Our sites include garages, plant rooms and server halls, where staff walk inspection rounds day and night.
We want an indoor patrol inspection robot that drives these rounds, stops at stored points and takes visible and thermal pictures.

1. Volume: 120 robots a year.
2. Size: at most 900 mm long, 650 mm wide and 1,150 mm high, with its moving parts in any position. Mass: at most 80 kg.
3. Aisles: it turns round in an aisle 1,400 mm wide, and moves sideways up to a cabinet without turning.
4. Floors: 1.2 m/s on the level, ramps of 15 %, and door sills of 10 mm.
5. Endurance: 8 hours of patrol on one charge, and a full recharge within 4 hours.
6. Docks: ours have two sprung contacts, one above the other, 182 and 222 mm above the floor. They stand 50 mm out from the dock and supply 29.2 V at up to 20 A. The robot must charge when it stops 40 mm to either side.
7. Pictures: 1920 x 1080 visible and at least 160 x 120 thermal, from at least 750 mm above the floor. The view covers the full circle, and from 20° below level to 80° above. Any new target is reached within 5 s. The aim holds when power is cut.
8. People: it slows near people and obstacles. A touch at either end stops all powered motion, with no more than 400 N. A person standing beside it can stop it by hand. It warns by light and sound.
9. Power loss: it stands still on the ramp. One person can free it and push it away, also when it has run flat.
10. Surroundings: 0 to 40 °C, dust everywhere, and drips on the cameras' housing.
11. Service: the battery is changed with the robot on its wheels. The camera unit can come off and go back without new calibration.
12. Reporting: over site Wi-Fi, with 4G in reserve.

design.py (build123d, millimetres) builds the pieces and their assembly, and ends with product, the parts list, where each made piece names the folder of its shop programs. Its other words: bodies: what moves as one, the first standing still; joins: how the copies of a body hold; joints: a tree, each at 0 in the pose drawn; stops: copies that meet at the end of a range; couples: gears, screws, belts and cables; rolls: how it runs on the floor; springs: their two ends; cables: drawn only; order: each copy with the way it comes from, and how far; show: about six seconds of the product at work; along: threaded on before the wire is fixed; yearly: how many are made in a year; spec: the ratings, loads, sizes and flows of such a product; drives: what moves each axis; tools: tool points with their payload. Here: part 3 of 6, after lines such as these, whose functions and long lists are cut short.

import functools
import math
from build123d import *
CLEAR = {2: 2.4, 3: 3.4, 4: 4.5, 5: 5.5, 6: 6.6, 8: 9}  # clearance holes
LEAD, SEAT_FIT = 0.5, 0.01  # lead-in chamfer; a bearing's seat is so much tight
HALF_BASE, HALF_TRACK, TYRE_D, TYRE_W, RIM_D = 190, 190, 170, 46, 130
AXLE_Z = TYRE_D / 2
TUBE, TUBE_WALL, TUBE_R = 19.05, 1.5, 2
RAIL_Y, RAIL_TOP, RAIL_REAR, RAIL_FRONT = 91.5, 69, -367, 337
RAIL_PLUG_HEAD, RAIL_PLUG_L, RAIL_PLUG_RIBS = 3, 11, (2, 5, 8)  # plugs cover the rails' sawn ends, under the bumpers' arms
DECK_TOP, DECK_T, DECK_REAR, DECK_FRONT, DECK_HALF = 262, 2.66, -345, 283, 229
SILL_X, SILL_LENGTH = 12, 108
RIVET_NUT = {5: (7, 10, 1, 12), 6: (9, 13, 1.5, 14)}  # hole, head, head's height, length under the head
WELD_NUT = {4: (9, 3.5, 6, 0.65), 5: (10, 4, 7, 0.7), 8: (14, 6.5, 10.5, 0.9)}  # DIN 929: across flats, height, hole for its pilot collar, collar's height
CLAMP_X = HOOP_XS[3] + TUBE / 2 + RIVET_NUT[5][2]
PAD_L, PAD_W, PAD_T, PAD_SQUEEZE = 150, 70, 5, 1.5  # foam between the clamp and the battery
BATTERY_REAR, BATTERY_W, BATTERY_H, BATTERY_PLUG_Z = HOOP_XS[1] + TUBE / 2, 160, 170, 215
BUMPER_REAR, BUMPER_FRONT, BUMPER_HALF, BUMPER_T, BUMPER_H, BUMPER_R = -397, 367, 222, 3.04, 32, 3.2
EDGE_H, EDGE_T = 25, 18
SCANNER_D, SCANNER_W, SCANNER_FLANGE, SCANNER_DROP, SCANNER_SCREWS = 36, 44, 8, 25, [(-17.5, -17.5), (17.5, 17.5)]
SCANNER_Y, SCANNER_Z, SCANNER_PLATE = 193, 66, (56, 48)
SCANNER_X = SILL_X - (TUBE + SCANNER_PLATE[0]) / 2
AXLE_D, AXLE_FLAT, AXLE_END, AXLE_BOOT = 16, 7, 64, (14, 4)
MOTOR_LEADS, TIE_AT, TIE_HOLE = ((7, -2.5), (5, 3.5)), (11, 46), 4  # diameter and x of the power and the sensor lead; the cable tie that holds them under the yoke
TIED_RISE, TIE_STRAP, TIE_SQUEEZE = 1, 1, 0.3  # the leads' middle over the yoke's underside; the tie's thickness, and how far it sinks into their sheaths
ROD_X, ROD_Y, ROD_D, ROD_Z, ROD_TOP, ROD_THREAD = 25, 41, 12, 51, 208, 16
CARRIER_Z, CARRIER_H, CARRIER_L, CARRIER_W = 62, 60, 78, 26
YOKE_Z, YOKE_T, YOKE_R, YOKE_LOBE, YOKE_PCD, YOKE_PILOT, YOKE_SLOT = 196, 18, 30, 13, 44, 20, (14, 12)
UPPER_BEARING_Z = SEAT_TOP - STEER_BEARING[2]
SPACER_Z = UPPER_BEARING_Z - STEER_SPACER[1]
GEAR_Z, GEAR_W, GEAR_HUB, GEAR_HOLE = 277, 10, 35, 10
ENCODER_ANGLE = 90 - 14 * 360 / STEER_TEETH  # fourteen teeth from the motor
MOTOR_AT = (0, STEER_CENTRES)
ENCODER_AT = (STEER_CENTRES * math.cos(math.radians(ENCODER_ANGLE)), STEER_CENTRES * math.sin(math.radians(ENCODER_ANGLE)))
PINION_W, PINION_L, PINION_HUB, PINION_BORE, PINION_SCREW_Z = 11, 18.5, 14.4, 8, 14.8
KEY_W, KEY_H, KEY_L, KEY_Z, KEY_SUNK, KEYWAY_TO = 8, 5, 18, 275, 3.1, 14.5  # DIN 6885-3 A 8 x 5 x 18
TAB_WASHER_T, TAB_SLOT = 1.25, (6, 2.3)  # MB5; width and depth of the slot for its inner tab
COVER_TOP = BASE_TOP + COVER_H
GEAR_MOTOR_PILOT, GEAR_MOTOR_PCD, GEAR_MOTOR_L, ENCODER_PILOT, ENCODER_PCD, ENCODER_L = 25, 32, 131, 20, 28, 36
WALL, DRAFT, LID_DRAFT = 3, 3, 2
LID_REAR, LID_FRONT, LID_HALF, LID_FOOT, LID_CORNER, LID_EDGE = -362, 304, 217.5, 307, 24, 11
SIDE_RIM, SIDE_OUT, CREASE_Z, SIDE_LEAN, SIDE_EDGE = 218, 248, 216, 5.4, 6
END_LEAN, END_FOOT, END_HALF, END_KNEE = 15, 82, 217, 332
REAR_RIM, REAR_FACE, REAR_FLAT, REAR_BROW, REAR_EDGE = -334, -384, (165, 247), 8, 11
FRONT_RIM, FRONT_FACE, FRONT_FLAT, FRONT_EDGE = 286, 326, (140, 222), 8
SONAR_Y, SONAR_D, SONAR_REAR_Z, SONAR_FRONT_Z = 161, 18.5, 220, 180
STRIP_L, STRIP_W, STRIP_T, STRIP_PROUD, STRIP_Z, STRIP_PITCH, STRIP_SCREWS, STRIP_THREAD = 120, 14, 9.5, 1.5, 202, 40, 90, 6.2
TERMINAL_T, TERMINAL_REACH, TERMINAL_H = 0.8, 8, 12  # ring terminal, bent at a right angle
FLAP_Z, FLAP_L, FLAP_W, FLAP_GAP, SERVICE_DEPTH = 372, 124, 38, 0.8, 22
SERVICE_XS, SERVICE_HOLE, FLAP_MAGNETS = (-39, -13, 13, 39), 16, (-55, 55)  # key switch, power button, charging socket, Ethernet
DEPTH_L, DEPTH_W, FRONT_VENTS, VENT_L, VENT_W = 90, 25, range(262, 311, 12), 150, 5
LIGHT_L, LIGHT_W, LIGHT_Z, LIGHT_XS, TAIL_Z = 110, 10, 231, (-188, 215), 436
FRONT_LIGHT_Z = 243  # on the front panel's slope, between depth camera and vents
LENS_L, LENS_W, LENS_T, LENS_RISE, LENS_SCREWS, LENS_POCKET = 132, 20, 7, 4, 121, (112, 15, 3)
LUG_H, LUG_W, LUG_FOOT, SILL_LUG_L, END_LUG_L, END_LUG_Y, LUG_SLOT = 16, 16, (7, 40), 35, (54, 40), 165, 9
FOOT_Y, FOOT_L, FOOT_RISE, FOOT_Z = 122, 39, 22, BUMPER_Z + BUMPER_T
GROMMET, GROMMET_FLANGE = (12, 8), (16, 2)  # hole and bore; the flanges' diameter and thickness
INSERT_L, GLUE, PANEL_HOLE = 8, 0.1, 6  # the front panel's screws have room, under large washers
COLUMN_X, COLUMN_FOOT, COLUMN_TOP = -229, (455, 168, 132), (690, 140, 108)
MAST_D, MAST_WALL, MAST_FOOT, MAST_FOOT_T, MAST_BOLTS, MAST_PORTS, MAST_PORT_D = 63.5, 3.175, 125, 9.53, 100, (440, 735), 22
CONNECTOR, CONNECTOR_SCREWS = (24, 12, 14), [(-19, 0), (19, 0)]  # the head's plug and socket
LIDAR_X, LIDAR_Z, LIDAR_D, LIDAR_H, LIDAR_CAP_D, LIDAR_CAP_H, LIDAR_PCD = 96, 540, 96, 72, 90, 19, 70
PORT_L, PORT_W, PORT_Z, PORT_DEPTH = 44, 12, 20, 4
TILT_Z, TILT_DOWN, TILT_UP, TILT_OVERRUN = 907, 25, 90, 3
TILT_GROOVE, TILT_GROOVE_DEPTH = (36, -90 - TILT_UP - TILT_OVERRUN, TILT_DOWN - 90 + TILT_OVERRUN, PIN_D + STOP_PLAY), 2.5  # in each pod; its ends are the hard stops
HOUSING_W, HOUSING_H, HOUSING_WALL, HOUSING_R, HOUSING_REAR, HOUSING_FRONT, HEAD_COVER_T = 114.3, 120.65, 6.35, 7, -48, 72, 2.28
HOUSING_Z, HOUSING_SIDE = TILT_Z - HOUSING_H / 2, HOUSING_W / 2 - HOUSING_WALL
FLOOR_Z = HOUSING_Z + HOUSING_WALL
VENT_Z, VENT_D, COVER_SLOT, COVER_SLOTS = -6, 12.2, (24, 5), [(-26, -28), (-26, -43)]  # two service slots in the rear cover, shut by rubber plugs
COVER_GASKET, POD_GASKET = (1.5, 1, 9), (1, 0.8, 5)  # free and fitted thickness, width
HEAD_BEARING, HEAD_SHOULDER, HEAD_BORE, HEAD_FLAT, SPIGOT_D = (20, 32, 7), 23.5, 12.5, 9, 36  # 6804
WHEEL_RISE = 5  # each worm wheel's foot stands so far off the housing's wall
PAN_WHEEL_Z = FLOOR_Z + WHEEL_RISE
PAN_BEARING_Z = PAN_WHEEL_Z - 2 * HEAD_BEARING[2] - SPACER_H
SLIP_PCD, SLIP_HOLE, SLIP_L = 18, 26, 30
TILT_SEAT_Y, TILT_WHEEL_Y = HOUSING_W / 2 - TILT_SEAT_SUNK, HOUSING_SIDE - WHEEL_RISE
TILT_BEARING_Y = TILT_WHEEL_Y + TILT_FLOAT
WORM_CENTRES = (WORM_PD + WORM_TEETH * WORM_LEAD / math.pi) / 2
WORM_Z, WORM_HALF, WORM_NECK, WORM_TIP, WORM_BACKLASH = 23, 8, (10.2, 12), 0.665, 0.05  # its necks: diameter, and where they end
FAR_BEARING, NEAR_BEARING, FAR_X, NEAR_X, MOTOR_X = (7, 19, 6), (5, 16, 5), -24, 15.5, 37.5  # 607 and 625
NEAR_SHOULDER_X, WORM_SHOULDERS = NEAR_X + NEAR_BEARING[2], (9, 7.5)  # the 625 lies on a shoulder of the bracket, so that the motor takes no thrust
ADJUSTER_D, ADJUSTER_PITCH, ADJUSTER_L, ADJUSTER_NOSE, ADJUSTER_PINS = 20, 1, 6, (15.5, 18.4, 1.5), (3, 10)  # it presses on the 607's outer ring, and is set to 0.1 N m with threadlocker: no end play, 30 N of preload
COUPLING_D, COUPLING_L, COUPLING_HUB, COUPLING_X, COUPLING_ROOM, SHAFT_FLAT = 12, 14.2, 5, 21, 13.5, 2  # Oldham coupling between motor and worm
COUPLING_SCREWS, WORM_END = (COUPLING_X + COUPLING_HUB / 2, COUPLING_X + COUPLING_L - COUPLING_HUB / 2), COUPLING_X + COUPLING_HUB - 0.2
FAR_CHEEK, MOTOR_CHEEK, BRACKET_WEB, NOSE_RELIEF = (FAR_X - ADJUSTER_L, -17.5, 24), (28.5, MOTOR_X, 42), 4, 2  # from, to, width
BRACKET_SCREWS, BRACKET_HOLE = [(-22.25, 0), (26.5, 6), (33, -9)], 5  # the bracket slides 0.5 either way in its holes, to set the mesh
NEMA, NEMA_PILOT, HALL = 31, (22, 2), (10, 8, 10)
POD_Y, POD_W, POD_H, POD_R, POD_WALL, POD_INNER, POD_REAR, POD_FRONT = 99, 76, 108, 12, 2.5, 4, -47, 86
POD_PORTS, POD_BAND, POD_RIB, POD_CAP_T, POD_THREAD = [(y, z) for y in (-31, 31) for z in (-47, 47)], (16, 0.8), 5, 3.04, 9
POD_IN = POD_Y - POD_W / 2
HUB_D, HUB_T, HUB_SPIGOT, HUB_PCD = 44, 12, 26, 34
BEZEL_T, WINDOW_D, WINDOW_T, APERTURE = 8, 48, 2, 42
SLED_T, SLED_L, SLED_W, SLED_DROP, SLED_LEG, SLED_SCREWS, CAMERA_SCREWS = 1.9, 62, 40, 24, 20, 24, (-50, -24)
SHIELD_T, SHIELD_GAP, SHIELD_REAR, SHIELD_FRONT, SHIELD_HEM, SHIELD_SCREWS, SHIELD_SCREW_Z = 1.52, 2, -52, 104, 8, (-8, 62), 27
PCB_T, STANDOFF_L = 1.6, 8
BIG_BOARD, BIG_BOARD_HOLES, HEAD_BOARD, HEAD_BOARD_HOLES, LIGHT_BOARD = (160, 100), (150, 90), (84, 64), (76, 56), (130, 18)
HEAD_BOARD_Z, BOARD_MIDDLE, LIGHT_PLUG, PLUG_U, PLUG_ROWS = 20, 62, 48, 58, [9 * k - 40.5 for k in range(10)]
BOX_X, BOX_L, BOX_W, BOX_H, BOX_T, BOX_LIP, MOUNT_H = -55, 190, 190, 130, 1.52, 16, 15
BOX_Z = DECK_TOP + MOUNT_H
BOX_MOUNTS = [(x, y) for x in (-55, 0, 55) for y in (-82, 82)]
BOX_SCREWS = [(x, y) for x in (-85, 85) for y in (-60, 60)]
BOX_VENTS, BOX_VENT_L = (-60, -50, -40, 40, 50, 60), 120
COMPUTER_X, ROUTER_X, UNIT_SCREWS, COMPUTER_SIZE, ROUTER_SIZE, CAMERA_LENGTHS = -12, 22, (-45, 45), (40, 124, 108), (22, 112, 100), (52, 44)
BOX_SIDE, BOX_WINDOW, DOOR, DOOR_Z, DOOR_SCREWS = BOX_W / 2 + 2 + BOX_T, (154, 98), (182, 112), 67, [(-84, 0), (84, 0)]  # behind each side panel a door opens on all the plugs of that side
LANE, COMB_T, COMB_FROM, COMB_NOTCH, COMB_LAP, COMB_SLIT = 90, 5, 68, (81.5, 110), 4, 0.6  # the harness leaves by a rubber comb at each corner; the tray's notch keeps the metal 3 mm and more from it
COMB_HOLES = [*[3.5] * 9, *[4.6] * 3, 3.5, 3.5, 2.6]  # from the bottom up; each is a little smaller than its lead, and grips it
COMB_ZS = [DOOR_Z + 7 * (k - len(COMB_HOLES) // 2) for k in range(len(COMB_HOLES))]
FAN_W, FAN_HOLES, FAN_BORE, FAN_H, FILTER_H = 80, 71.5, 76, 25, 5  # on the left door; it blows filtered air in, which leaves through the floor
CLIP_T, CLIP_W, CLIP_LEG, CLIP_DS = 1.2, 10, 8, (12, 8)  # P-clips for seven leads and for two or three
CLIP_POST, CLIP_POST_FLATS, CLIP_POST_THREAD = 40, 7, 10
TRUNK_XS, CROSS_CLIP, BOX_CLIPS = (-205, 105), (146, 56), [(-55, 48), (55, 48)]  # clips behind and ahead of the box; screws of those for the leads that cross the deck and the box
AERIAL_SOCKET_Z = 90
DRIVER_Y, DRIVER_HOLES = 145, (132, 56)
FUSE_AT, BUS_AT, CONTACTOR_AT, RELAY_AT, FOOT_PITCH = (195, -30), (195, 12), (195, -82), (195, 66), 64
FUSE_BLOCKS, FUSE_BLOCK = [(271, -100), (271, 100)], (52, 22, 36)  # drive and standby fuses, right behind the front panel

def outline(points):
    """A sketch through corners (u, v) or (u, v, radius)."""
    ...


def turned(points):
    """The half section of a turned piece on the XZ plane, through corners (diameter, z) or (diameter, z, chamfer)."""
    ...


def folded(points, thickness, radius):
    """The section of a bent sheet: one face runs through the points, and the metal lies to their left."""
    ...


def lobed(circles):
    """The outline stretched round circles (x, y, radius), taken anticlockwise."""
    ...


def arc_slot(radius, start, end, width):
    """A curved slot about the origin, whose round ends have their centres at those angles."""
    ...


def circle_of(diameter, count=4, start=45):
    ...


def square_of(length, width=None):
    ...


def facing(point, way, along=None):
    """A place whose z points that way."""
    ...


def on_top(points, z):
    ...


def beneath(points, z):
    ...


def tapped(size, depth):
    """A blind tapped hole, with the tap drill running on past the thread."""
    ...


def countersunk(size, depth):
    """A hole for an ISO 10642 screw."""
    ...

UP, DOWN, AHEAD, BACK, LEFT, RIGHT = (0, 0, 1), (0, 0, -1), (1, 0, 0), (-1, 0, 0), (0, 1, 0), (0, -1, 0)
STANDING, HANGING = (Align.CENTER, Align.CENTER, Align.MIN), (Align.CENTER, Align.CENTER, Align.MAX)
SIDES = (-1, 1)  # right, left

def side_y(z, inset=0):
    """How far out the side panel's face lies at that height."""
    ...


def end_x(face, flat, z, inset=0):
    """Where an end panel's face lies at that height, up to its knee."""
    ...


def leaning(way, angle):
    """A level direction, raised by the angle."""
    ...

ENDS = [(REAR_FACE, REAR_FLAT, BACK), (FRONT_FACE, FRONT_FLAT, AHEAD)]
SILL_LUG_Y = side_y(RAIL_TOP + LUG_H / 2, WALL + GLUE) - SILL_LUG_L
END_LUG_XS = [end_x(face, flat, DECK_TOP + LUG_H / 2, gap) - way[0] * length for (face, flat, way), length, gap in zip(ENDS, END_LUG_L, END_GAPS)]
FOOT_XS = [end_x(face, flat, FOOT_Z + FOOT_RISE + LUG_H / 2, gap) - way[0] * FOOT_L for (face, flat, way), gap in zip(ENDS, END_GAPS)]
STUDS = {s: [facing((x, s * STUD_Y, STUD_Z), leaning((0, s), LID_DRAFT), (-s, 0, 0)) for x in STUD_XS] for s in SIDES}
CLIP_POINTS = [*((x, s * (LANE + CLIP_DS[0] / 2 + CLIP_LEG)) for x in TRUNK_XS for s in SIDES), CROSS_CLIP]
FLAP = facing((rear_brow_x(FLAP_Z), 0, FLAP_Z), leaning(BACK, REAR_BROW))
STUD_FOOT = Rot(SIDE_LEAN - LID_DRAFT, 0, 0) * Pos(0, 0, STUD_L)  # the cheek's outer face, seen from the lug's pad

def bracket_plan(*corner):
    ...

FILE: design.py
def make_worm_bracket():
    """The worm lies along x, WORM_Z above the foot."""
    with BuildPart() as bracket:
        extrude(bracket_plan(), BRACKET_WEB)
        for x0, x1, width in (FAR_CHEEK, MOTOR_CHEEK):
            with Locations(((x0 + x1) / 2, 0)):
                Box(x1 - x0, width, WORM_Z + width / 2, align=STANDING)
        half = FAR_CHEEK[2] / 2
        extrude(outline([(NEAR_X, -half), (MOTOR_CHEEK[0], -half), (MOTOR_CHEEK[0], half), (NEAR_X + NOSE_RELIEF, half), (NEAR_X, half - NOSE_RELIEF)]), WORM_Z + half)  # nose for the near bearing
        with Locations(facing((FAR_CHEEK[0], 0, WORM_Z), BACK)):
            Hole(ADJUSTER_D / 2, ADJUSTER_L - LEAD)
            Hole(FAR_BEARING[1] / 2, FAR_CHEEK[1] - FAR_CHEEK[0])  # H7, so that both outer rings slide
            Hole(NEAR_BEARING[1] / 2, NEAR_SHOULDER_X - FAR_CHEEK[0])
        with Locations(facing((MOTOR_X, 0, WORM_Z), AHEAD)):
            CounterBoreHole(COUPLING_ROOM / 2, NEMA_PILOT[0] / 2, NEMA_PILOT[1] + LEAD, MOTOR_X - NEAR_X)
            with Locations(*square_of(NEMA)):
                Hole(CLEAR[3] / 2, MOTOR_X - MOTOR_CHEEK[0])  # NEMA 17
        with Locations((COUPLING_SCREWS[0], 0, WORM_Z + half)):
            Hole(CLEAR[3] / 2, half)  # way to the coupling's set screw
        with Locations(*beneath(BRACKET_SCREWS, 0)):
            tapped(4, 7)
    return bracket.part


def pod_section():
    """The extrusion of both pods; +x of the sketch is the outer side, with its sunk band. Its four corner bosses are solid, and are drilled afterwards."""
    w, h, band = POD_W / 2, POD_H / 2, POD_BAND[0] / 2
    boss = [(w - POD_WALL, h - 11, 1), (w - 11, h - 11, 4), (w - 11, h - POD_WALL, 1)]
    rib = [(w - POD_WALL, SHIELD_SCREW_Z - 7, 1), (w - POD_RIB, SHIELD_SCREW_Z - 4, 1), (w - POD_RIB, SHIELD_SCREW_Z + 4, 1), (w - POD_WALL, SHIELD_SCREW_Z + 7, 1)]
    lower = [(x, -y, r) for x, y, r in boss[::-1]]
    with BuildSketch() as section:
        add(outline([(-w, -h, POD_R), (w, -h, POD_R), (w, -band), (w - POD_BAND[1], -band), (w - POD_BAND[1], band), (w, band), (w, h, POD_R), (-w, h, POD_R)]))
        add(outline([*lower, *rib, *boss, *((max(-x, POD_INNER - w), y, r) for x, y, r in (lower + boss)[::-1])]), mode=Mode.SUBTRACT)
    return section.sketch


@functools.cache
def make_left_pod():
    with BuildPart() as pod:
        extrude(Plane.YZ.offset(POD_REAR) * pod_section(), POD_FRONT - POD_REAR)
        with Locations(*(facing((x, y, z), way) for x, way in ((POD_REAR, BACK), (POD_FRONT, AHEAD)) for y, z in POD_PORTS)):
            tapped(3, POD_THREAD)
        with Locations(facing((0, -POD_W / 2, 0), RIGHT)):
            Hole(HUB_SPIGOT / 2, POD_INNER)
            with Locations(*circle_of(HUB_PCD)):
                countersunk(3, POD_INNER)
        extrude(Plane.XZ.offset(POD_W / 2) * arc_slot(*TILT_GROOVE), -TILT_GROOVE_DEPTH, mode=Mode.SUBTRACT)
        with Locations(*(facing((x, POD_W / 2, SHIELD_SCREW_Z), LEFT) for x in SHIELD_SCREWS)):
            Hole(1.5, POD_RIB)
    return pod.part


def make_right_pod():
    with BuildPart() as pod:
        add(make_left_pod())
        mirror(about=Plane.XZ, mode=Mode.REPLACE)
    return pod.part


def make_pod_hub():
    """z = 0 lies on the inside of the pod's wall."""
    size = HEAD_BEARING[0]
    with BuildPart() as hub:
        revolve(turned([(size, -POD_INNER, LEAD), (HUB_SPIGOT - 0.04, -POD_INNER, LEAD), (HUB_SPIGOT - 0.04, 0), (HUB_D, 0, LEAD), (HUB_D, HUB_T, LEAD), (size, HUB_T, LEAD)]), Axis.Z)
        with Locations(*on_top(circle_of(HUB_PCD), HUB_T)):
            Hole(1.5, HUB_T)
        with Locations(facing((-HUB_D / 2, 0, HUB_T / 2), BACK)):
            Hole(2, HUB_D / 2)
    return hub.part


def make_pod_back():
    with BuildPart() as back:
        with BuildSketch():
            RectangleRounded(POD_W, POD_H, POD_R)
        extrude(amount=POD_CAP_T)
        with Locations(*on_top(POD_PORTS, POD_CAP_T)):
            countersunk(3, POD_CAP_T)
    return back.part


SLED_POINTS = [(s * SLED_SCREWS / 2, -SLED_DROP - SLED_LEG + 6) for s in SIDES]


def make_pod_bezel():
    with BuildPart() as bezel:
        with BuildSketch():
            RectangleRounded(POD_W, POD_H, POD_R)
        extrude(amount=BEZEL_T)
        chamfer(bezel.faces().sort_by(Axis.Z)[-1].edges(), 1)
        with Locations((0, 0, BEZEL_T)):
            CounterBoreHole(APERTURE / 2, WINDOW_D / 2 + 0.1, WINDOW_T + 1, BEZEL_T)
            with Locations(*POD_PORTS):
                countersunk(3, BEZEL_T)
        with Locations(*beneath(SLED_POINTS, 0)):
            tapped(3, 4.8)
    return bezel.part


def make_camera_sled():
    """Its leg lies on the bezel at x = 0; the camera stands on z = 0."""
    with BuildPart() as sled:
        extrude(Plane.XZ * folded([(0, -SLED_LEG), (0, 0), (-SLED_L, 0)], SLED_T, 2), SLED_W / 2, both=True)
        with Locations(*((x, 0) for x in CAMERA_SCREWS)):
            Hole(CLEAR[3] / 2, SLED_T)
        with Locations(*(facing((0, y, z + SLED_DROP), AHEAD) for y, z in SLED_POINTS)):
            Hole(CLEAR[3] / 2, SLED_T)
    return sled.part


@functools.cache
def make_left_shield():
    side, top = POD_W / 2 + SHIELD_GAP + SHIELD_T, POD_H / 2 + SHIELD_GAP + SHIELD_T
    with BuildPart() as shield:
        extrude(Plane.YZ.offset(SHIELD_REAR) * folded([(side, SHIELD_HEM), (side, top), (-POD_W / 2, top)], SHIELD_T, POD_R + SHIELD_GAP), SHIELD_FRONT - SHIELD_REAR)
        peak = [(SHIELD_FRONT + 1, top - POD_R - 8), (POD_FRONT + BEZEL_T - 2, SHIELD_HEM - 1), (SHIELD_FRONT + 1, SHIELD_HEM - 1)]
        extrude(Plane.XZ * outline(peak), POD_W, both=True, mode=Mode.SUBTRACT)
        with Locations(*(facing((x, side, SHIELD_SCREW_Z), LEFT) for x in SHIELD_SCREWS)):
            Hole(CLEAR[3] / 2, SHIELD_T)
    return shield.part


def make_right_shield():
    with BuildPart() as shield:
        add(make_left_shield())
        mirror(about=Plane.XZ, mode=Mode.REPLACE)
    return shield.part


# ---- Control box and boards

BOARD_POINTS = [(y, BOARD_MIDDLE + z) for y, z in square_of(*BIG_BOARD_HOLES)]
UNIT_POINTS = [(x, y) for x in (COMPUTER_X, ROUTER_X) for y in UNIT_SCREWS]


def make_box_tray():
    end = BOX_L / 2
    with BuildPart() as tray:
        extrude(Plane.XZ * folded([(BOX_LIP - end, BOX_H), (-end, BOX_H), (-end, 0), (end, 0), (end, BOX_H), (end - BOX_LIP, BOX_H)], BOX_T, 1.6), BOX_W / 2, both=True)
        with BuildSketch():
            with Locations(*((x, 0) for x in BOX_VENTS)):
                SlotOverall(BOX_VENT_L, 6, 90)
            with Locations(*BOX_MOUNTS, *UNIT_POINTS):
                Circle(CLEAR[4] / 2)
        extrude(amount=BOX_T, mode=Mode.SUBTRACT)
        with BuildSketch(Plane.YZ):
            with Locations(*((s * BOX_W / 2, DOOR_Z) for s in SIDES)):
                RectangleRounded(BOX_W - 2 * COMB_NOTCH[0], COMB_NOTCH[1], 3)
        extrude(amount=end, both=True, mode=Mode.SUBTRACT)
        with Locations(*on_top(BOX_SCREWS, BOX_H), *(facing((s * end, y, z), (s, 0, 0)) for s in SIDES for y, z in BOARD_POINTS)):
            Hole(2.1, BOX_T)  # clinch nuts and standoffs M3
    return tray.part


def make_lead_comb():
    """It is bonded inside the tray's end wall, on two of the board's standoffs. The leads are laid in by the slits, and the cover's side shuts them in."""
    edge, half = BOX_SIDE - BOX_T, COMB_NOTCH[1] / 2 + COMB_LAP
    with BuildPart() as comb:
        with BuildSketch():
            with Locations(((COMB_FROM + edge) / 2, DOOR_Z)):
                RectangleRounded(edge - COMB_FROM, 2 * half, 2)
            with Locations(*BOARD_POINTS[2:]):
                Circle(2.5, mode=Mode.SUBTRACT)
            for diameter, z in zip(COMB_HOLES, COMB_ZS):
                with Locations((LANE, z)):
                    Circle(diameter / 2, mode=Mode.SUBTRACT)
                    Rectangle(edge - LANE, COMB_SLIT, align=(Align.MIN, Align.CENTER), mode=Mode.SUBTRACT)
        extrude(amount=COMB_T / 2, both=True)
    return comb.part


DOOR_PLACES = [facing((0, s * BOX_SIDE, DOOR_Z - BOX_H), (0, s, 0)) for s in SIDES]


def make_box_cover():
    with BuildPart() as cover:
        extrude(Plane.YZ * folded([(BOX_SIDE, -BOX_H), (BOX_SIDE, BOX_T), (-BOX_SIDE, BOX_T), (-BOX_SIDE, -BOX_H)], BOX_T, 1.6), BOX_L / 2, both=True)
        with BuildSketch(*DOOR_PLACES):
            RectangleRounded(*BOX_WINDOW, 6)
            with Locations(*DOOR_SCREWS):
                Circle(2.1)  # clinch nuts M3
        extrude(amount=-BOX_T, mode=Mode.SUBTRACT)
        for diameter, points in ((CLEAR[3], BOX_SCREWS), (5.4, BOX_CLIPS)):  # clinch nuts M4 for the clips
            with Locations(*on_top(points, BOX_T)):
                Hole(diameter / 2, BOX_T)
    return cover.part


def box_door(holes):
    with BuildPart() as door:
        with BuildSketch():
            RectangleRounded(*DOOR, 6)
            for diameter, points in ((CLEAR[3], DOOR_SCREWS), *holes):
                with Locations(*points):
                    Circle(diameter / 2, mode=Mode.SUBTRACT)
        extrude(amount=BOX_T)
    return door.part


def make_box_door():
    return box_door([])


def make_fan_door():
    return box_door([(FAN_BORE, [(0, 0)]), (5.4, square_of(FAN_HOLES))])  # clinch nuts M4 for the 80 mm fan


def bare_board(size, holes):
    with BuildPart() as board:
        with BuildSketch():
            Rectangle(*size)
            with Locations(*holes):
                Circle(1.6, mode=Mode.SUBTRACT)
        extrude(amount=PCB_T)
    return board.part


def make_power_board():
    return bare_board(BIG_BOARD, square_of(*BIG_BOARD_HOLES))


def make_motion_board():
    return bare_board(BIG_BOARD, square_of(*BIG_BOARD_HOLES))


def make_head_board():
    return bare_board(HEAD_BOARD, square_of(*HEAD_BOARD_HOLES))


def make_light_board():
    return bare_board(LIGHT_BOARD, [(s * LENS_SCREWS / 2, 0) for s in SIDES])


# ---- Standard parts

def sleeve(bore, outside, length, z=0):
    with BuildPart() as part:
        revolve(turned([(bore, z), (outside, z), (outside, z + length), (bore, z + length)]), Axis.Z)
    return part.part


def stepped(*steps, bore=0):
    """A round part from steps (diameter, from z, to z)."""
    with BuildPart() as part:
        revolve(turned([(bore, steps[0][1]), *(corner for d, z0, z1 in steps for corner in ((d, z0), (d, z1))), (bore, steps[-1][2])]), Axis.Z)
    return part.part


def screw(size, length, head, key, top):
    with BuildPart() as part:
        revolve(turned([(0, -length), (size, -length, 0.12 * size), *head, (0, top)]), Axis.Z)
        with BuildSketch(Plane.XY.offset(top)):
            RegularPolygon(key / 2, 6, major_radius=False)
        extrude(amount=-0.4 * size, mode=Mode.SUBTRACT)
    return part.part


@functools.cache
def fastener(name):
    """A screw by its standard name, such as ISO4762 M4x12."""
    standard, sizes = name.split()
    size, length = (float(n) for n in sizes.lstrip("M").split("x"))
    small_key = {3: 2, 4: 2.5, 5: 3, 6: 4}.get(size, 2)
    if standard == "ISO4762":
        head, key = {2: (3.8, 1.5), 3: (5.5, 2.5), 4: (7, 3), 5: (8.5, 4), 6: (10, 5), 8: (13, 6)}[size]
        return screw(size, length, [(size, 0), (head, 0), (head, size, 0.1 * size)], key, size)
    if standard == "ISO7380":
        return screw(size, length, [(size, 0), (1.9 * size, 0), (1.9 * size, 0.08 * size), (1.6 * size, 0.32 * size), (0.85 * size, 0.55 * size)], small_key, 0.55 * size)
    if standard == "ISO10642":
        return screw(size, length, [(size, -0.62 * size), (2.24 * size, 0)], small_key, 0)
    if standard == "ISO4026":
        return screw(size, length, [(size, 0)], size / 2, 0)
    return screw(size, length, [(size, 0), (2 * size, 0), (2 * size, 0.7 * size, 0.25 * size)], small_key, 0.7 * size)


def hexagon_nut(size, flats, height, z=0):
    with BuildPart() as nut:
        with BuildSketch(Plane.XY.offset(z)):
            RegularPolygon(flats / 2, 6, major_radius=False)
            Circle(size / 2, mode=Mode.SUBTRACT)
        extrude(amount=height)
    return nut.part


def bearing_rings(sizes):
    bore, outside, width = sizes
    split = bore + 0.318 * (outside - bore)
    with BuildPart() as inner:
        revolve(turned([(bore, 0, 0.3), (split, 0), (split, width), (bore, width, 0.3)]), Axis.Z)
    with BuildPart() as outer:
        revolve(turned([(split + 0.6, 0), (outside, 0, 0.3), (outside, width, 0.3), (split + 0.6, width)]), Axis.Z)
    return inner.part, outer.part


def taper_rings(sizes):
    """Cone with its rollers, and cup; the cup's back is z = 0."""
    bore, outside, width = sizes
    cup, race = 11.5, lambda z: 37.4 + 2 * z * math.tan(math.radians(16))
    with BuildPart() as inner:
        revolve(turned([(bore, 0, 0.3), (30, 0), (30, 1), (race(1) - 0.1, 1), (race(13) - 0.1, 13), (36.5, 13), (36.5, width), (bore, width, LEAD)]), Axis.Z)
    with BuildPart() as outer:
        revolve(turned([(race(0), 0), (outside, 0, LEAD), (outside, cup), (race(cup), cup)]), Axis.Z)
    return inner.part, outer.part


def grommet(hole):
    return stepped((hole + 3, -8, -6.5), (hole, -6.5, 0), (hole + 3, 0, 1.5), bore=hole - 3)


def sheet_grommet(sheet):
    (hole, bore), (flange, rim) = GROMMET, GROMMET_FLANGE
    return stepped((flange, -sheet - rim, -sheet), (hole, -sheet, 0), (flange, 0, rim), bore=bore)


def rivet_nut(size):
    hole, head, height, length = RIVET_NUT[size]
    return stepped((hole, -length, 0), (head, 0, height), bore=size)


def weld_nut(size):
    flats, height, hole, collar = WELD_NUT[size]
    with BuildPart() as nut:
        add(hexagon_nut(size, flats, height))
        add(sleeve(size, hole - 0.1, collar, -collar))
    return nut.part


def make_tab_washer():
    """MB5; one tab is bent up into a slot of the nut."""
    with BuildPart() as washer:
        with BuildSketch():
            Circle(16)
            with PolarLocations(18, 12, 30, 300, endpoint=True):
                Rectangle(6, 4.5)
            Circle(12.5, mode=Mode.SUBTRACT)
            with Locations((14.25, 0)):
                Rectangle(7.5, 4.8)
        extrude(amount=TAB_WASHER_T)
        with Locations((18, 0)):
            Box(TAB_WASHER_T, 4.8, 5.5, align=STANDING)
    return washer.part


def lead_pair(grow):
    """The outline round a hub motor's two leads."""
    with BuildSketch() as pair:
        for d, u in MOTOR_LEADS:
            with Locations((u, TIED_RISE)):
                Circle(d / 2 + grow)
        make_hull()
    return pair.sketch


def make_cable_tie():
    """It goes through two holes of the yoke, and takes a full turn round the leads under it."""
    drop = max(d for d, _ in MOTOR_LEADS) / 2
    turn, leads = lead_pair(TIE_STRAP - TIE_SQUEEZE), lead_pair(-TIE_SQUEEZE)
    with BuildPart() as tie:
        with BuildSketch(Plane.XZ):
            with Locations((0, (YOKE_T - drop + TIE_STRAP) / 2)):
                Rectangle(2 * TIE_AT[0] + TIE_STRAP, YOKE_T + drop + TIE_STRAP)
                Rectangle(2 * TIE_AT[0] - TIE_STRAP, YOKE_T + drop - TIE_STRAP, mode=Mode.SUBTRACT)
            add(turn)  # the turn is a flat ring
            add(leads, mode=Mode.SUBTRACT)
        extrude(amount=1.25, both=True)
        with Locations((0, 0, YOKE_T)):
            Box(5, 4.7, 3.6, align=STANDING)
    return tie.part

def make_mast_tie():
    """It holds the leads side by side on the mast, under its port."""
    reach = MAST_D / 2 + 5
    with BuildPart() as tie:
        with BuildSketch():
            for grow, mode in ((CLIP_T, Mode.ADD), (0, Mode.SUBTRACT)):
                add(lobed([(0, 0, MAST_D / 2 + grow), (reach - 24, 0, 24 + grow)]), mode=mode)
        extrude(amount=2.4, both=True)
        with Locations((reach, 0)):
            Box(5, 8, 8, align=(Align.MIN, Align.CENTER, Align.CENTER))
    return tie.part


def p_clip(diameter):
    """Its screw is the origin, and the leads run along y."""
    middle = (-diameter / 2 - CLIP_LEG, diameter / 2 + CLIP_T)
    with BuildPart() as clip:
        with BuildSketch(Plane.XZ):
            with Locations((middle[0], 0)):
                Rectangle(CLIP_W / 2 - middle[0], 2 * CLIP_T, align=Align.MIN)
            with Locations(middle):
                Circle(diameter / 2 + CLIP_T)
                Circle(diameter / 2, mode=Mode.SUBTRACT)
        extrude(amount=CLIP_W / 2, both=True)
        with Locations((0, 0, 2 * CLIP_T)):
            Hole(2.2, 2 * CLIP_T)
    return clip.part


def make_clip_post():
    with BuildPart() as post:
        Cylinder(0.59 * CLIP_POST_FLATS, CLIP_POST, align=STANDING)
        chamfer(post.edges().filter_by(GeomType.CIRCLE), 0.08 * CLIP_POST_FLATS)  # turned ends, which cut the hexagon's corners
        with BuildSketch():
            RegularPolygon(CLIP_POST_FLATS / 2, 6, major_radius=False, rotation=30)
        extrude(amount=CLIP_POST, mode=Mode.INTERSECT)
        with Locations((0, 0, 0), (0, 0, CLIP_POST - CLIP_POST_THREAD)):
            Cylinder(2, CLIP_POST_THREAD, align=STANDING, mode=Mode.SUBTRACT)
    return post.part


def make_thumb_screw():
    """DIN 464 M3 x 6; its knurl is left out"""
    with BuildPart() as part:
        revolve(turned([(0, -6), (3, -6, 0.3), (3, 0), (6, 0), (6, 5), (12, 5, 0.3), (12, 7.5, 0.3), (0, 7.5)]), Axis.Z)
    return part.part


def make_terminal():
    """An M4 ring terminal; its barrel stands up beside the screw."""
    with BuildPart() as terminal:
        extrude(lobed([(0, 0, 4), (-TERMINAL_REACH, 0, 2.7)]), TERMINAL_T)
        with Locations((-TERMINAL_REACH, 0)):
            Cylinder(2.7, TERMINAL_H, align=STANDING)
        with Locations((0, 0, TERMINAL_T)):
            Hole(2.15, TERMINAL_T)
    return terminal.part


def make_lock_nut():
    """KM5, M25 x 1.5"""
    with BuildPart() as nut:
        revolve(turned([(25, 0), (32, 0), (38, 1.7), (38, 7), (25, 7)]), Axis.Z)
        with PolarLocations(19, 4):
            Box(4, 5, 20, mode=Mode.SUBTRACT)
    return nut.part


def make_key():
    with BuildPart() as key:
        with BuildSketch():
            SlotOverall(KEY_L - 0.1, KEY_W)
        extrude(amount=KEY_H)
    return key.part


EXTERNAL_CIRCLIP_T = 1.2  # ring thickness
EXTERNAL_CIRCLIP_LUG = 4  # height of the lugs, across the ring
EXTERNAL_CIRCLIP_B = 2.6  # ring's width opposite the gap
EXTERNAL_CIRCLIP_HOLE = 2  # plier holes
EXTERNAL_CIRCLIP_WIDE = 4  # width of a lug, along the ring
EXTERNAL_CIRCLIP_GROOVE = 19  # groove diameter
EXTERNAL_CIRCLIP_GAP = 3.6  # gap between the lugs, fitted


def make_external_circlip_ring():
    inner = EXTERNAL_CIRCLIP_GROOVE / 2  # it sits on the groove's floor
    across = EXTERNAL_CIRCLIP_GAP / 2 + EXTERNAL_CIRCLIP_WIDE / 2  # from the middle to a plier hole
    with BuildPart() as ring:
        with BuildSketch() as flat:
            with Locations((0, 0.2 * EXTERNAL_CIRCLIP_B)):
                Circle(inner + 0.8 * EXTERNAL_CIRCLIP_B)  # off centre: the ring thins towards its lugs
            with Locations((-across, -0.6 * inner), (across, -0.6 * inner)):
                Rectangle(EXTERNAL_CIRCLIP_WIDE, inner + EXTERNAL_CIRCLIP_LUG, align=(Align.CENTER, Align.MAX))
            Circle(inner + EXTERNAL_CIRCLIP_LUG, mode=Mode.INTERSECT)
            Circle(inner, mode=Mode.SUBTRACT)
            Rectangle(EXTERNAL_CIRCLIP_GAP, inner + 2 * EXTERNAL_CIRCLIP_LUG, align=(Align.CENTER, Align.MAX), mode=Mode.SUBTRACT)
            fillet(flat.vertices(), 0.15 * EXTERNAL_CIRCLIP_B)
            down = math.sqrt((inner + EXTERNAL_CIRCLIP_LUG - EXTERNAL_CIRCLIP_HOLE) ** 2 - across**2)
            with Locations((-across, -down), (across, -down)):
                Circle(EXTERNAL_CIRCLIP_HOLE / 2, mode=Mode.SUBTRACT)  # for the pliers
        extrude(amount=EXTERNAL_CIRCLIP_T)
    return ring.part


INTERNAL_CIRCLIP_T = 1.2  # ring thickness
INTERNAL_CIRCLIP_LUG = 5.4  # height of the lugs, across the ring
INTERNAL_CIRCLIP_B = 3.2  # ring's width opposite the gap
INTERNAL_CIRCLIP_HOLE = 2.5  # plier holes
INTERNAL_CIRCLIP_GROOVE = 33.7  # groove diameter
INTERNAL_CIRCLIP_GAP = 6.6  # gap between the lugs, fitted


def make_internal_circlip_ring():
    outer = INTERNAL_CIRCLIP_GROOVE / 2  # it presses on the groove's floor
    reach, across = outer - INTERNAL_CIRCLIP_LUG + INTERNAL_CIRCLIP_HOLE, INTERNAL_CIRCLIP_GAP / 2 + INTERNAL_CIRCLIP_HOLE  # a plier hole from the middle of the ring, and of the gap
    turn = math.asin(across / reach)
    with BuildPart() as ring:
        with BuildSketch() as flat:
            Circle(outer + INTERNAL_CIRCLIP_B)
            with Locations((0, -0.2 * INTERNAL_CIRCLIP_B)):
                Circle(outer - 0.8 * INTERNAL_CIRCLIP_B, mode=Mode.SUBTRACT)  # off centre: the ring thins towards its lugs
            with Locations(Location((0, 0, 0), (0, 0, math.degrees(turn)))):
                with Locations((-INTERNAL_CIRCLIP_GAP / 4, -outer)):
                    Rectangle(2 * INTERNAL_CIRCLIP_HOLE + INTERNAL_CIRCLIP_GAP / 2, 2 * INTERNAL_CIRCLIP_LUG)
            mirror(about=Plane.YZ)
            Circle(outer, mode=Mode.INTERSECT)
            Rectangle(INTERNAL_CIRCLIP_GAP, 2 * outer, align=(Align.CENTER, Align.MAX), mode=Mode.SUBTRACT)
            fillet(flat.vertices(), 0.2 * INTERNAL_CIRCLIP_B)
            with Locations(*[(side * across, -reach * math.cos(turn)) for side in (-1, 1)]):
                Circle(INTERNAL_CIRCLIP_HOLE / 2, mode=Mode.SUBTRACT)  # for the pliers
        extrude(amount=INTERNAL_CIRCLIP_T)
    return ring.part


def shaft_seal(sizes):
    """Type A; its air side is z = 0."""
    shaft, outside, w = sizes
    r, h = shaft / 2, (outside - shaft) / 2  # h is the room between shaft and housing
    ring = [(0.93, 0), (1, 0.1), (1, 0.9), (0.93, 1), (0.76, 1), (0.72, 0.95), (0.72, 0.28)]
    # the lip touches the shaft at 0.72 of the width: steep (45 deg) on the oil side, shallow (25 deg) on the air side
    lip = [(0.3, 0.28), (0.25, 0.42), (0.3, 0.56), (0.3, 0.76), (0.36, 0.8), (0.36, 0.88), (0.3, 0.95), (0.23, 0.95), (0, 0.72), (0.205, 0.28), (0.22, 0)]
    with BuildPart() as seal:
        with BuildSketch(Plane.XZ):
            with BuildLine():
                Polyline(*[(r + a * h, b * w) for a, b in ring], *[(r + a * w, b * w) for a, b in lip], close=True)
            make_face()
            with Locations((r + 0.34 * w, 0.66 * w)):
                Circle(0.07 * w)  # the garter spring, in its groove, a little to the air side of the edge
        revolve(axis=Axis.Z)
    return seal.part


# ---- Bought units

def make_hub_stator():
    """z is the axle, from the middle of the tyre inboard."""
    shoulder = ROD_Y - CARRIER_W / 2
    with BuildPart() as stator:
        add(stepped((15, -18, -12), (112, -12, 12), (22, 12, shoulder), (AXLE_D - 0.03, shoulder, shoulder + CARRIER_W - 1), (AXLE_D, shoulder + CARRIER_W - 1, AXLE_END),
                    (AXLE_BOOT[0], AXLE_END, AXLE_END + AXLE_BOOT[1])))
        with Locations((0, AXLE_D, ROD_Y)):
            Box(AXLE_D, 2 * (AXLE_D - AXLE_FLAT), 20, mode=Mode.SUBTRACT)
    return stator.part


def make_hub_rotor():
    half = TYRE_W / 2 - 1
    with BuildPart() as rotor:
        revolve(turned([(0, -half), (36, -half), (44, 2 - half), (RIM_D - 16, 2 - half), (RIM_D - 10, -half), (RIM_D, -half), (RIM_D, half), (22.1, half), (22.1, 13), (114, 13), (114, -13),
                        (15.1, -13), (15.1, -18.1), (0, -18.1)]), Axis.Z)
        with Locations(*beneath(circle_of(82, 6), 2 - half)):
            Hole(13, 2)
    return rotor.part


def make_tyre():
    half = TYRE_W / 2
    with BuildPart() as tyre:
        revolve(Plane.XZ * outline([(RIM_D / 2, -half), (AXLE_Z, -half, 12), (AXLE_Z, half, 12), (RIM_D / 2, half)]), Axis.Z)
        for z in (-7.5, 4.5):
            add(sleeve(TYRE_D - 4, TYRE_D + 2, 3, z), mode=Mode.SUBTRACT)
    return tyre.part


def make_gear_motor():
    """Its face is z = 0, and its shaft points up."""
    with BuildPart() as motor:
        add(stepped((37.8, -GEAR_MOTOR_L, -117), (41.8, -117, -50), (42, -50, 0), (GEAR_MOTOR_PILOT, 0, 2.5)))
        with Locations(*circle_of(GEAR_MOTOR_PCD)):
            Hole(2, 8)
        with Locations((0, 0, 2.5)):
            Hole(PINION_BORE / 2 + 0.05, 10.5)
        with Locations((0, -19, 7 - GEAR_MOTOR_L)):
            Box(15, 5, 5)  # six-way socket
    return motor.part


def make_encoder():
    with BuildPart() as encoder:
        add(stepped((38, -ENCODER_L, 0), (ENCODER_PILOT, 0, 2.5)))
        with Locations(*circle_of(ENCODER_PCD)):
            Hole(1.5, 6)
        with Locations((0, 0, 2.5)):
            Hole(PINION_BORE / 2 + 0.05, 10.5)
        with Locations((0, 0, -ENCODER_L)):
            Cylinder(5, 5, align=HANGING)  # M8 socket
    return encoder.part


def flatted_shaft(diameter, inside, length, flat, cut):
    with BuildPart() as shaft:
        revolve(turned([(0, -inside), (diameter - 0.02, -inside), (diameter - 0.02, length, 0.4), (0, length)]), Axis.Z)
        with Locations((flat, 0, length - cut / 2)):
            Box(diameter, diameter, cut, mode=Mode.SUBTRACT)
    return shaft.part


def make_stepper():
    with BuildPart() as motor:
        Box(42.3, 42.3, 34, align=HANGING)
        chamfer(motor.edges().filter_by(Axis.Z), 4.5)
        add(sleeve(15, NEMA_PILOT[0] - 0.04, NEMA_PILOT[1]))
        Hole(2.55, 7)
        with Locations(*square_of(NEMA)):
            Hole(1.5, 4.5)
        with Locations((22, 0, -29)):
            Box(6, 14, 6)  # socket
    return motor.part


def make_coupling():
    """Both hubs, and the disc that slides between them; their tongues are left out"""
    with BuildPart() as coupling:
        add(stepped((COUPLING_D, 0, COUPLING_HUB), (COUPLING_D - 0.4, COUPLING_HUB, COUPLING_L - COUPLING_HUB), (COUPLING_D, COUPLING_L - COUPLING_HUB, COUPLING_L), bore=NEAR_BEARING[0]))
        with Locations(*(facing((0, COUPLING_D / 2, x - COUPLING_X), LEFT) for x in COUPLING_SCREWS)):
            Hole(1.5, COUPLING_D / 2)
    return coupling.part


def make_battery():
    length = CLAMP_X - PAD_T + PAD_SQUEEZE - BATTERY_REAR
    with BuildPart() as pack:
        Box(length, BATTERY_W, BATTERY_H, align=(Align.MIN, Align.CENTER, Align.MIN))
        fillet(pack.edges().filter_by(Axis.X), 5)
        with Locations((length + 9, 0, BATTERY_PLUG_Z - RAIL_TOP)):
            Box(18, 40, 26)  # 120 A plug, with two data pins
        with Locations((length, 0, 18)):
            Box(30, 90, 20, mode=Mode.SUBTRACT)  # hand grip
    return pack.part


def make_switch_edge():
    with BuildPart() as edge:
        with BuildSketch():
            RectangleRounded(2 * BUMPER_HALF + 8, 2 * EDGE_T, 14)
            Rectangle(3 * BUMPER_HALF, 2 * EDGE_T, align=(Align.CENTER, Align.MIN), mode=Mode.INTERSECT)
        extrude(amount=EDGE_H / 2, both=True)
        fillet(edge.edges().filter_by(lambda e: e.center().Y > 1 and abs(e.center().Z) > 1), 8)
    return edge.part


def footed(length, width, height, holes):
    """A unit on a foot plate with screw holes."""
    with BuildPart() as unit:
        Box(2 * max(x for x, _ in holes) + 10, max(width, 2 * max(y for _, y in holes) + 10), 3, align=STANDING)
        Box(length, width, height, align=STANDING)
        fillet(unit.edges().filter_by(Axis.Z), 2)
        with Locations(*on_top(holes, 3)):
            Hole(CLEAR[4] / 2, 3)
    return unit.part


FOOT_HOLE_PAIR = [(s * FOOT_PITCH / 2, 0) for s in SIDES]


def studded(length, width, height, studs):
    with BuildPart() as unit:
        add(footed(length, width, height, FOOT_HOLE_PAIR))
        with Locations(*on_top([(x, 0) for x in studs], height)):
            Cylinder(5, 6, align=STANDING)  # terminals under their caps
    return unit.part


def make_fuse_block():
    """Its blade fuses are pulled toward +y."""
    length, width, height = FUSE_BLOCK
    with BuildPart() as unit:
        add(footed(length, width, height, FOOT_HOLE_PAIR))
        with Locations(*((x, width / 2, height / 2 + 2) for x in (-15, -5, 5, 15))):
            Box(5, 8, 19)
    return unit.part


def make_wheel_driver():
    with BuildPart() as driver:
        add(footed(120, 76, 32, square_of(*DRIVER_HOLES)))
        with Locations((0, 0, 32)):
            with GridLocations(0, 7, 1, 6):
                Box(80, 4, 10, mode=Mode.SUBTRACT)
            with GridLocations(100, 0, 2, 1):
                Box(10, 60, 8, align=STANDING)  # plugs
    return driver.part


def upright_unit(thickness, width, height, fins):
    with BuildPart() as unit:
        Box(thickness, width, height, align=STANDING)
        with Locations((-thickness / 2, 0, height / 2)):
            with GridLocations(0, width / (fins + 1), 1, fins):
                Box(8, 4, height, mode=Mode.SUBTRACT)
        with Locations(*beneath([(0, y) for y in UNIT_SCREWS], 0)):
            Hole(2, 8)
        with Locations(*((0, s * width / 2, height * z) for s in SIDES for z in (0.25, 0.5, 0.75))):
            Box(14, 8, 14)  # sockets
    return unit.part


def make_router():
    with BuildPart() as router:
        add(upright_unit(*ROUTER_SIZE, 1))
        with Locations(*(facing((0, s * ROUTER_SIZE[1] / 2, AERIAL_SOCKET_Z), (0, s, 0)) for s in SIDES)):
            Cylinder(3.2, 8, align=STANDING)  # SMA sockets
    return router.part


def make_fan_filter():
    with BuildPart() as frame:
        with BuildSketch():
            RectangleRounded(FAN_W, FAN_W, 4)
            with Locations(*square_of(FAN_HOLES)):
                Circle(2.15, mode=Mode.SUBTRACT)
        extrude(amount=FILTER_H)
        with BuildSketch():
            with GridLocations(7, 0, 9, 1):
                SlotOverall(62, 5.5, 90)
        extrude(amount=FILTER_H, mode=Mode.SUBTRACT)  # the mat lies in this grille
    return frame.part


def make_fan():
    with BuildPart() as fan:
        with BuildSketch():
            RectangleRounded(FAN_W, FAN_W, 4)
            Circle(FAN_BORE / 2, mode=Mode.SUBTRACT)
            with Locations(*square_of(FAN_HOLES)):
                Circle(2.15, mode=Mode.SUBTRACT)
        extrude(amount=FAN_H)
        Cylinder(17.5, FAN_H - 1, align=STANDING)
        with PolarLocations(0, 2):
            Box(FAN_W - 1, 4, 3, align=STANDING)
        with Locations(*(Rot(0, 0, k * 360 / 7) * Location((26, 0, 14), (35, 0, 0)) for k in range(7))):
            Box(20, 18, 1.2)
    return fan.part


def make_lidar():
    with BuildPart() as lidar:
        add(stepped((LIDAR_D, 0, 14), (LIDAR_D - 2, 14, LIDAR_H - 8), (LIDAR_D, LIDAR_H - 8, LIDAR_H)))
        with Locations(*beneath(circle_of(LIDAR_PCD, start=0), 0)):
            Hole(2, 8)
        Cylinder(7, 8, align=HANGING)  # M12 socket
    return lidar.part


def make_flank_scanner():
    with BuildPart() as scanner:
        with BuildSketch():
            RectangleRounded(SCANNER_W, SCANNER_W, 4)
            with Locations(*SCANNER_SCREWS):
                Circle(CLEAR[3] / 2, mode=Mode.SUBTRACT)
        extrude(amount=SCANNER_FLANGE)
        Cylinder(SCANNER_D / 2, SCANNER_DROP, align=HANGING)
        chamfer(scanner.faces().sort_by(Axis.Z)[0].edges(), 1)
        Cylinder(5, SCANNER_FLANGE + 5, align=STANDING)  # M8 socket
    return scanner.part


def make_lidar_top():
    with BuildPart() as top:
        Cylinder(LIDAR_CAP_D / 2, LIDAR_CAP_H, align=STANDING)
        fillet(top.faces().sort_by(Axis.Z)[-1].edges(), 2.5)
    return top.part


def camera(length, lens_d):
    """It stands on z = 0 behind the bezel at x = 0."""
    with BuildPart() as block:
        with Locations((-12, 0)):
            Box(length, 42, 2 * SLED_DROP, align=(Align.MAX, Align.CENTER, Align.MIN))
        chamfer(block.edges().filter_by(Axis.X), 3)
        with Locations(facing((-12, 0, SLED_DROP), AHEAD)):
            Cylinder(lens_d / 2, 15, align=STANDING)
        with Locations(*beneath([(x, 0) for x in CAMERA_SCREWS], 0)):
            Hole(1.5, 6)
    return block.part


def make_depth_camera():
    with BuildPart() as unit:
        with BuildSketch():
            SlotOverall(DEPTH_L, DEPTH_W)
        extrude(amount=DEPTH_W)
        with Locations(*on_top([(x, 0) for x in (-30, -8, 18, 32)], DEPTH_W)):
            Hole(4.5, 0.5)
        with Locations(*beneath([(s * 22.5, 0) for s in SIDES], 0)):
            Hole(1.5, 4)
    return unit.part


def make_slip_ring():
    with BuildPart() as ring:
        add(stepped((SLIP_HOLE - 1, -2, 0), (HEAD_BORE - 0.1, 0, SLIP_L)))
        with Locations((0, 0, SLIP_L)):
            Hole(2.55, 6)
        with Locations(*circle_of(SLIP_PCD, 2, 0)):
            Hole(CLEAR[2] / 2, 2)
    return ring.part


def make_head_socket():
    """Its flange lies on the head plate at z = 0."""
    with BuildPart() as socket:
        with BuildSketch():
            SlotOverall(2 * CONNECTOR_SCREWS[1][0] + 9, CONNECTOR[1] + 2)
            with Locations(*CONNECTOR_SCREWS):
                Circle(CLEAR[3] / 2, mode=Mode.SUBTRACT)
        extrude(amount=2)
        Box(*CONNECTOR, align=HANGING)
    return socket.part


STOP_SOCKET = facing((0, 9, -40), LEFT)


def make_stop_button():
    """22 mm; its collar lies on the panel at z = 0."""
    with BuildPart() as button:
        add(stepped((22, -22, 0), (29.5, 0, 11)))
        with Locations((0, 0, -22)):
            Box(21, 4, 3, align=HANGING)
            Cylinder(10.9, 25, align=HANGING)  # two contact blocks
        with Locations(STOP_SOCKET):
            Box(12, 10, 5, align=STANDING, mode=Mode.SUBTRACT)  # socket
    return button.part


def make_stop_head():
    with BuildPart() as head:
        add(stepped((18, 11, 20), (30, 20, 36)))
        fillet(head.faces().sort_by(Axis.Z)[-1].edges(), 5)
    return head.part


def make_port_plug():
    with BuildPart() as plug:
        with BuildSketch():
            SlotOverall(PORT_L + 0.4, PORT_W + 0.4)
        extrude(amount=PORT_DEPTH)
    return plug.part


def make_slot_plug():
    length, width = COVER_SLOT
    with BuildPart() as plug:
        with BuildSketch():
            SlotOverall(length + 2, width + 2)
        extrude(amount=1)
        with BuildSketch():
            SlotOverall(length + 0.4, width + 0.4)
        extrude(amount=-HEAD_COVER_T - 1)
    return plug.part


def make_rail_plug():
    """Its head lies on the tube's end at z = 0; the ribs are drawn as the tube has bent them."""
    bore = TUBE - 2 * TUBE_WALL
    with BuildPart() as plug:
        with BuildSketch():
            RectangleRounded(TUBE, TUBE, TUBE_R)
        extrude(amount=RAIL_PLUG_HEAD)
        fillet(plug.faces().sort_by(Axis.Z)[-1].edges(), 1.5)
        Box(bore - 1.5, bore - 1.5, RAIL_PLUG_L, align=HANGING)
        chamfer(plug.faces().sort_by(Axis.Z)[0].edges(), LEAD)
        for depth in RAIL_PLUG_RIBS:
            with BuildPart() as rib:
                with BuildSketch(Plane.XY.offset(-depth)):
                    RectangleRounded(bore + 0.04, bore + 0.04, TUBE_R - TUBE_WALL)
                extrude(amount=-1.5)
                chamfer(rib.faces().sort_by(Axis.Z)[0].edges(), 0.4)
        Box(bore - 5, bore - 5, RAIL_PLUG_L, align=HANGING, mode=Mode.SUBTRACT)
    return plug.part


def block(length, width, height):
    with BuildPart() as part:
        Box(length, width, height, align=STANDING)
    return part.part


# ---- Places

BOUGHT = {  # standard parts, by the names that they have here; screws in metal are fitted with medium threadlocker
    "ISO4762 M2x6": ["Slip ring screw"], "ISO4762 M3x6": ["Sled screw"], "ISO4762 M3x12": ["Stepper screw", "Scanner screw"],
    "ISO4762 M4x6": ["Terminal screw"], "ISO4762 M4x10": ["Driver screw", "Switchgear screw", "Lug screw", "Sill screw", "Foot screw", "Strip screw"], "ISO4762 M4x12": ["Lidar screw", "Pan shaft screw"],
    "ISO4762 M4x20": ["Neck screw"], "ISO4762 M4x35": ["Fan screw"],
    "ISO4762 M5x16": ["Seat screw", "Clamp screw", "Stand screw"], "ISO4762 M5x20": ["Yoke screw"], "ISO4762 M5x35": ["Gear cover screw"],
    "ISO4762 M6x16": ["Head plate screw"], "ISO4762 M6x20": ["Rod screw", "Bumper screw"], "ISO4762 M6x25": ["Head bolt"], "ISO4762 M8x20": ["Mast bolt"], "ISO4762 M8x25": ["Module bolt"],
    "ISO7380 M3x6": ["Depth camera screw", "Board screw", "Box screw", "Head board screw", "Camera screw"], "ISO7380 M3x8": ["Light screw", "Socket screw"], "ISO7380 M3x10": ["Shield screw", "Head cover screw"],
    "ISO7380 M4x5": ["Tray screw"], "ISO7380 M4x6": ["Mount screw"], "ISO7380 M4x8": ["Skirt screw", "Unit screw", "Clip screw", "Clip post screw"], "ISO7380 M4x10": ["Cheek screw"], "ISO7380 M4x12": ["Bracket screw", "Panel screw"], "ISO7380 M5x16": ["Belly screw"],
    "ISO10642 M3x8": ["Encoder screw", "Tilt cap screw"], "ISO10642 M3x10": ["Hub screw", "Pod back screw"], "ISO10642 M3x16": ["Bezel screw"], "ISO10642 M4x10": ["Motor screw"],
    "ISO10642 M4x12": ["Pedestal screw"], "ISO10642 M4x25": ["Cap screw"], "ISO10642 M6x20": ["Tie bar screw"],
    "ISO4026 M3x4": ["Coupling set screw", "Pinion set screw"], "ISO4026 M4x6": ["Wheel set screw"], "ISO4026 M4x12": ["Hub set screw", "Hood set screw"], "ISO4026 M6x12": ["Axle set screw"],
    "TAPPING 3.5x13": ["Column screw"], "ISO4035 M16x1.5": ["Axle nut"], "ISO2338 4x12": ["Yoke dowel", "Cover dowel", "Tilt stop pin", "Lidar dowel", "Plug dowel", "Head dowel"], "ISO2338 6x16": ["Gear pin"],
    "INSERT M4x8": ["Lug insert", "Sill insert", "Foot insert", "Panel insert", "Cap insert", "Hood insert"], "CLINCH M3": ["Box nut", "Door nut"], "CLINCH M4": ["Cheek nut", "Fan nut", "Clip nut"], "STANDOFF M3x8": ["Board standoff", "Head standoff"],
    "MAGNET 4x2": ["Home magnet"], "MAGNET 6x3": ["Box magnet"], "MAGNET 6x2": ["Flap magnet"],
    "BEARING 6804": ["Head inner ring", "Head outer ring"], "BEARING 607": ["Far inner ring", "Far outer ring"], "BEARING 625": ["Near inner ring", "Near outer ring"],
}
STANDARD = {name: standard for standard, names in BOUGHT.items() for name in names}
FLIP = Rot(180, 0, 0)


def at(shape, *levels):
    """Copies of a shape at each place of the last list, within each place of the lists before it."""
    places = [Location()]
    for level in levels:
        places = [outer * inner for outer in places for inner in (level if isinstance(level, list) else [level])]
    return [place * shape for place in places]


def screws(name, *levels):
    return at(fastener(STANDARD[name]), *levels)


def lift(z):
    return Pos(0, 0, z)


def crosswise(*points):
    """Places on the deck for units whose feet lie along y."""
    return [Location((*point, DECK_TOP), (0, 0, -90)) for point in points]


AXLE = facing((0, 0, AXLE_Z), LEFT)
PINIONS = [Location((*MOTOR_AT, GEAR_Z), (0, 0, 90)), Location((*ENCODER_AT, GEAR_Z), (0, 0, ENCODER_ANGLE))]
PINION_SHAFTS = [pinion * lift(COVER_TOP - GEAR_Z) * FLIP for pinion in PINIONS]
STEER_BEARINGS = [lift(SPACER_Z) * FLIP, lift(UPPER_BEARING_Z)]
COLUMN, LIDAR, BOX = Pos(COLUMN_X, 0, 0), Pos(LIDAR_X, 0, 0), Pos(BOX_X, 0, BOX_Z)
HEAD = COLUMN * lift(TILT_Z)
DRIVES = [COLUMN * lift(FLOOR_Z), HEAD * facing((0, -HOUSING_SIDE, 0), LEFT)]  # pan, tilt: the origin lies on the axis, inside the housing's wall
WORM_WHEELS = [drive * lift(WHEEL_RISE) for drive in DRIVES]
BRACKET = Pos(0, -WORM_CENTRES, 0)
WORM = BRACKET * facing((0, 0, WORM_Z), AHEAD)
STEPPER = WORM * lift(MOTOR_X) * FLIP
STEPPERS = [DRIVES[0] * STEPPER, DRIVES[1] * STEPPER * Rot(0, 0, -90)]
TILT_CAPS = [HEAD * facing((0, s * TILT_SEAT_Y, 0), (0, s, 0)) for s in SIDES]
HEAD_BEARINGS = [COLUMN * lift(PAN_BEARING_Z), COLUMN * lift(PAN_WHEEL_Z - HEAD_BEARING[2]), *(cap * lift(TILT_BEARING_Y - TILT_SEAT_Y) for cap in TILT_CAPS)]
REAR_COVER, FRONT_COVER = HEAD * facing((HOUSING_REAR - COVER_GASKET[1], 0, 0), BACK, RIGHT), HEAD * facing((HOUSING_FRONT + COVER_GASKET[1], 0, 0), AHEAD)
PODS = [HEAD * Pos(0, s * POD_Y, 0) for s in SIDES]
HUBS = [HEAD * facing((0, s * (POD_IN + POD_INNER), 0), (0, s, 0)) for s in SIDES]
BEZEL_X = POD_FRONT + POD_GASKET[1]
POD_BACK, BEZEL, SLED = facing((POD_REAR - POD_GASKET[1], 0, 0), BACK), facing((BEZEL_X, 0, 0), AHEAD), Pos(BEZEL_X, 0, -SLED_DROP)
SHIELD_STUDS = [pod * facing((x, s * POD_W / 2, SHIELD_SCREW_Z), (0, s, 0)) for pod, s in zip(PODS, SIDES) for x in SHIELD_SCREWS]
SIDE_LIGHTS = [facing((x, s * (side_y(LIGHT_Z, WALL) - GLUE), LIGHT_Z), leaning((0, s), SIDE_LEAN)) for x in LIGHT_XS for s in SIDES]
TAIL_LIGHT = facing((LID_REAR + WALL + GLUE + (TAIL_Z - LID_FOOT) * math.tan(math.radians(LID_DRAFT)), 0, TAIL_Z), leaning(BACK, LID_DRAFT))
FRONT_LIGHT = facing((end_x(FRONT_FACE, FRONT_FLAT, FRONT_LIGHT_Z, WALL + GLUE), 0, FRONT_LIGHT_Z), leaning(AHEAD, END_LEAN))
LIGHT_BOARDS = [light * lift(-LENS_T - PCB_T) for light in (*SIDE_LIGHTS, TAIL_LIGHT, FRONT_LIGHT)]
SIDE_LUGS = [stud * FLIP * STUD_FOOT.inverse() for s in SIDES for stud in STUDS[s]]
SILL_LUGS = [Location((SILL_X, s * SILL_LUG_Y, RAIL_TOP), (0, 0, 90 * s)) for s in SIDES]
END_LUGS = [Location((x, s * END_LUG_Y, DECK_TOP), (0, 0, turn)) for x, turn in zip(END_LUG_XS, (180, 0)) for s in SIDES]
END_FEET = [Location((x, s * FOOT_Y, FOOT_Z), (0, 0, turn)) for x, turn in zip(FOOT_XS, (180, 0)) for s in SIDES]
SONARS = [facing((face, s * SONAR_Y, z), way) for (face, _, way), z in zip(ENDS, (SONAR_REAR_Z, SONAR_FRONT_Z)) for s in SIDES]
CHARGER, HOLDER = facing((REAR_FACE + WALL + GLUE, 0, STRIP_Z), BACK), facing((FRONT_FACE - WALL - GLUE, 0, SONAR_FRONT_Z), AHEAD)
SERVICE = FLAP * lift(-WALL - GLUE)
KEY_SWITCH, *SERVICE_PARTS = (SERVICE * Pos(x, 0, WALL - SERVICE_DEPTH) for x in SERVICE_XS)
BOARD_WALLS = [BOX * facing((-BOX_L / 2, 0, 0), AHEAD), BOX * facing((BOX_L / 2, 0, 0), BACK, RIGHT)]
BIG_BOARDS = [wall * Pos(0, BOARD_MIDDLE, STANDOFF_L) for wall in BOARD_WALLS]
HEAD_PCB = REAR_COVER * Pos(0, HEAD_BOARD_Z, HEAD_COVER_T - STANDOFF_L) * Rot(0, 180, 0)
BOX_TOP = BOX * lift(BOX_H)
DOORS = [BOX_TOP * place for place in DOOR_PLACES]
COMBS = [BOX * facing((end * (BOX_L / 2 - BOX_T - COMB_T / 2), 0, 0), (s, 0, 0), (0, s, 0)) for end in SIDES for s in SIDES]
TRUNK_CLIPS = [Location((x, y, DECK_TOP + CLIP_POST), (0, 0, math.copysign(90, y))) for x, y in CLIP_POINTS[:4]]
LEAD_CLIPS = [Pos(*CROSS_CLIP, DECK_TOP + CLIP_POST), *(BOX_TOP * Location((*point, BOX_T), (0, 0, -90)) for point in BOX_CLIPS)]
SCANNERS = [Pos(SCANNER_X, s * SCANNER_Y, SCANNER_Z) for s in SIDES]
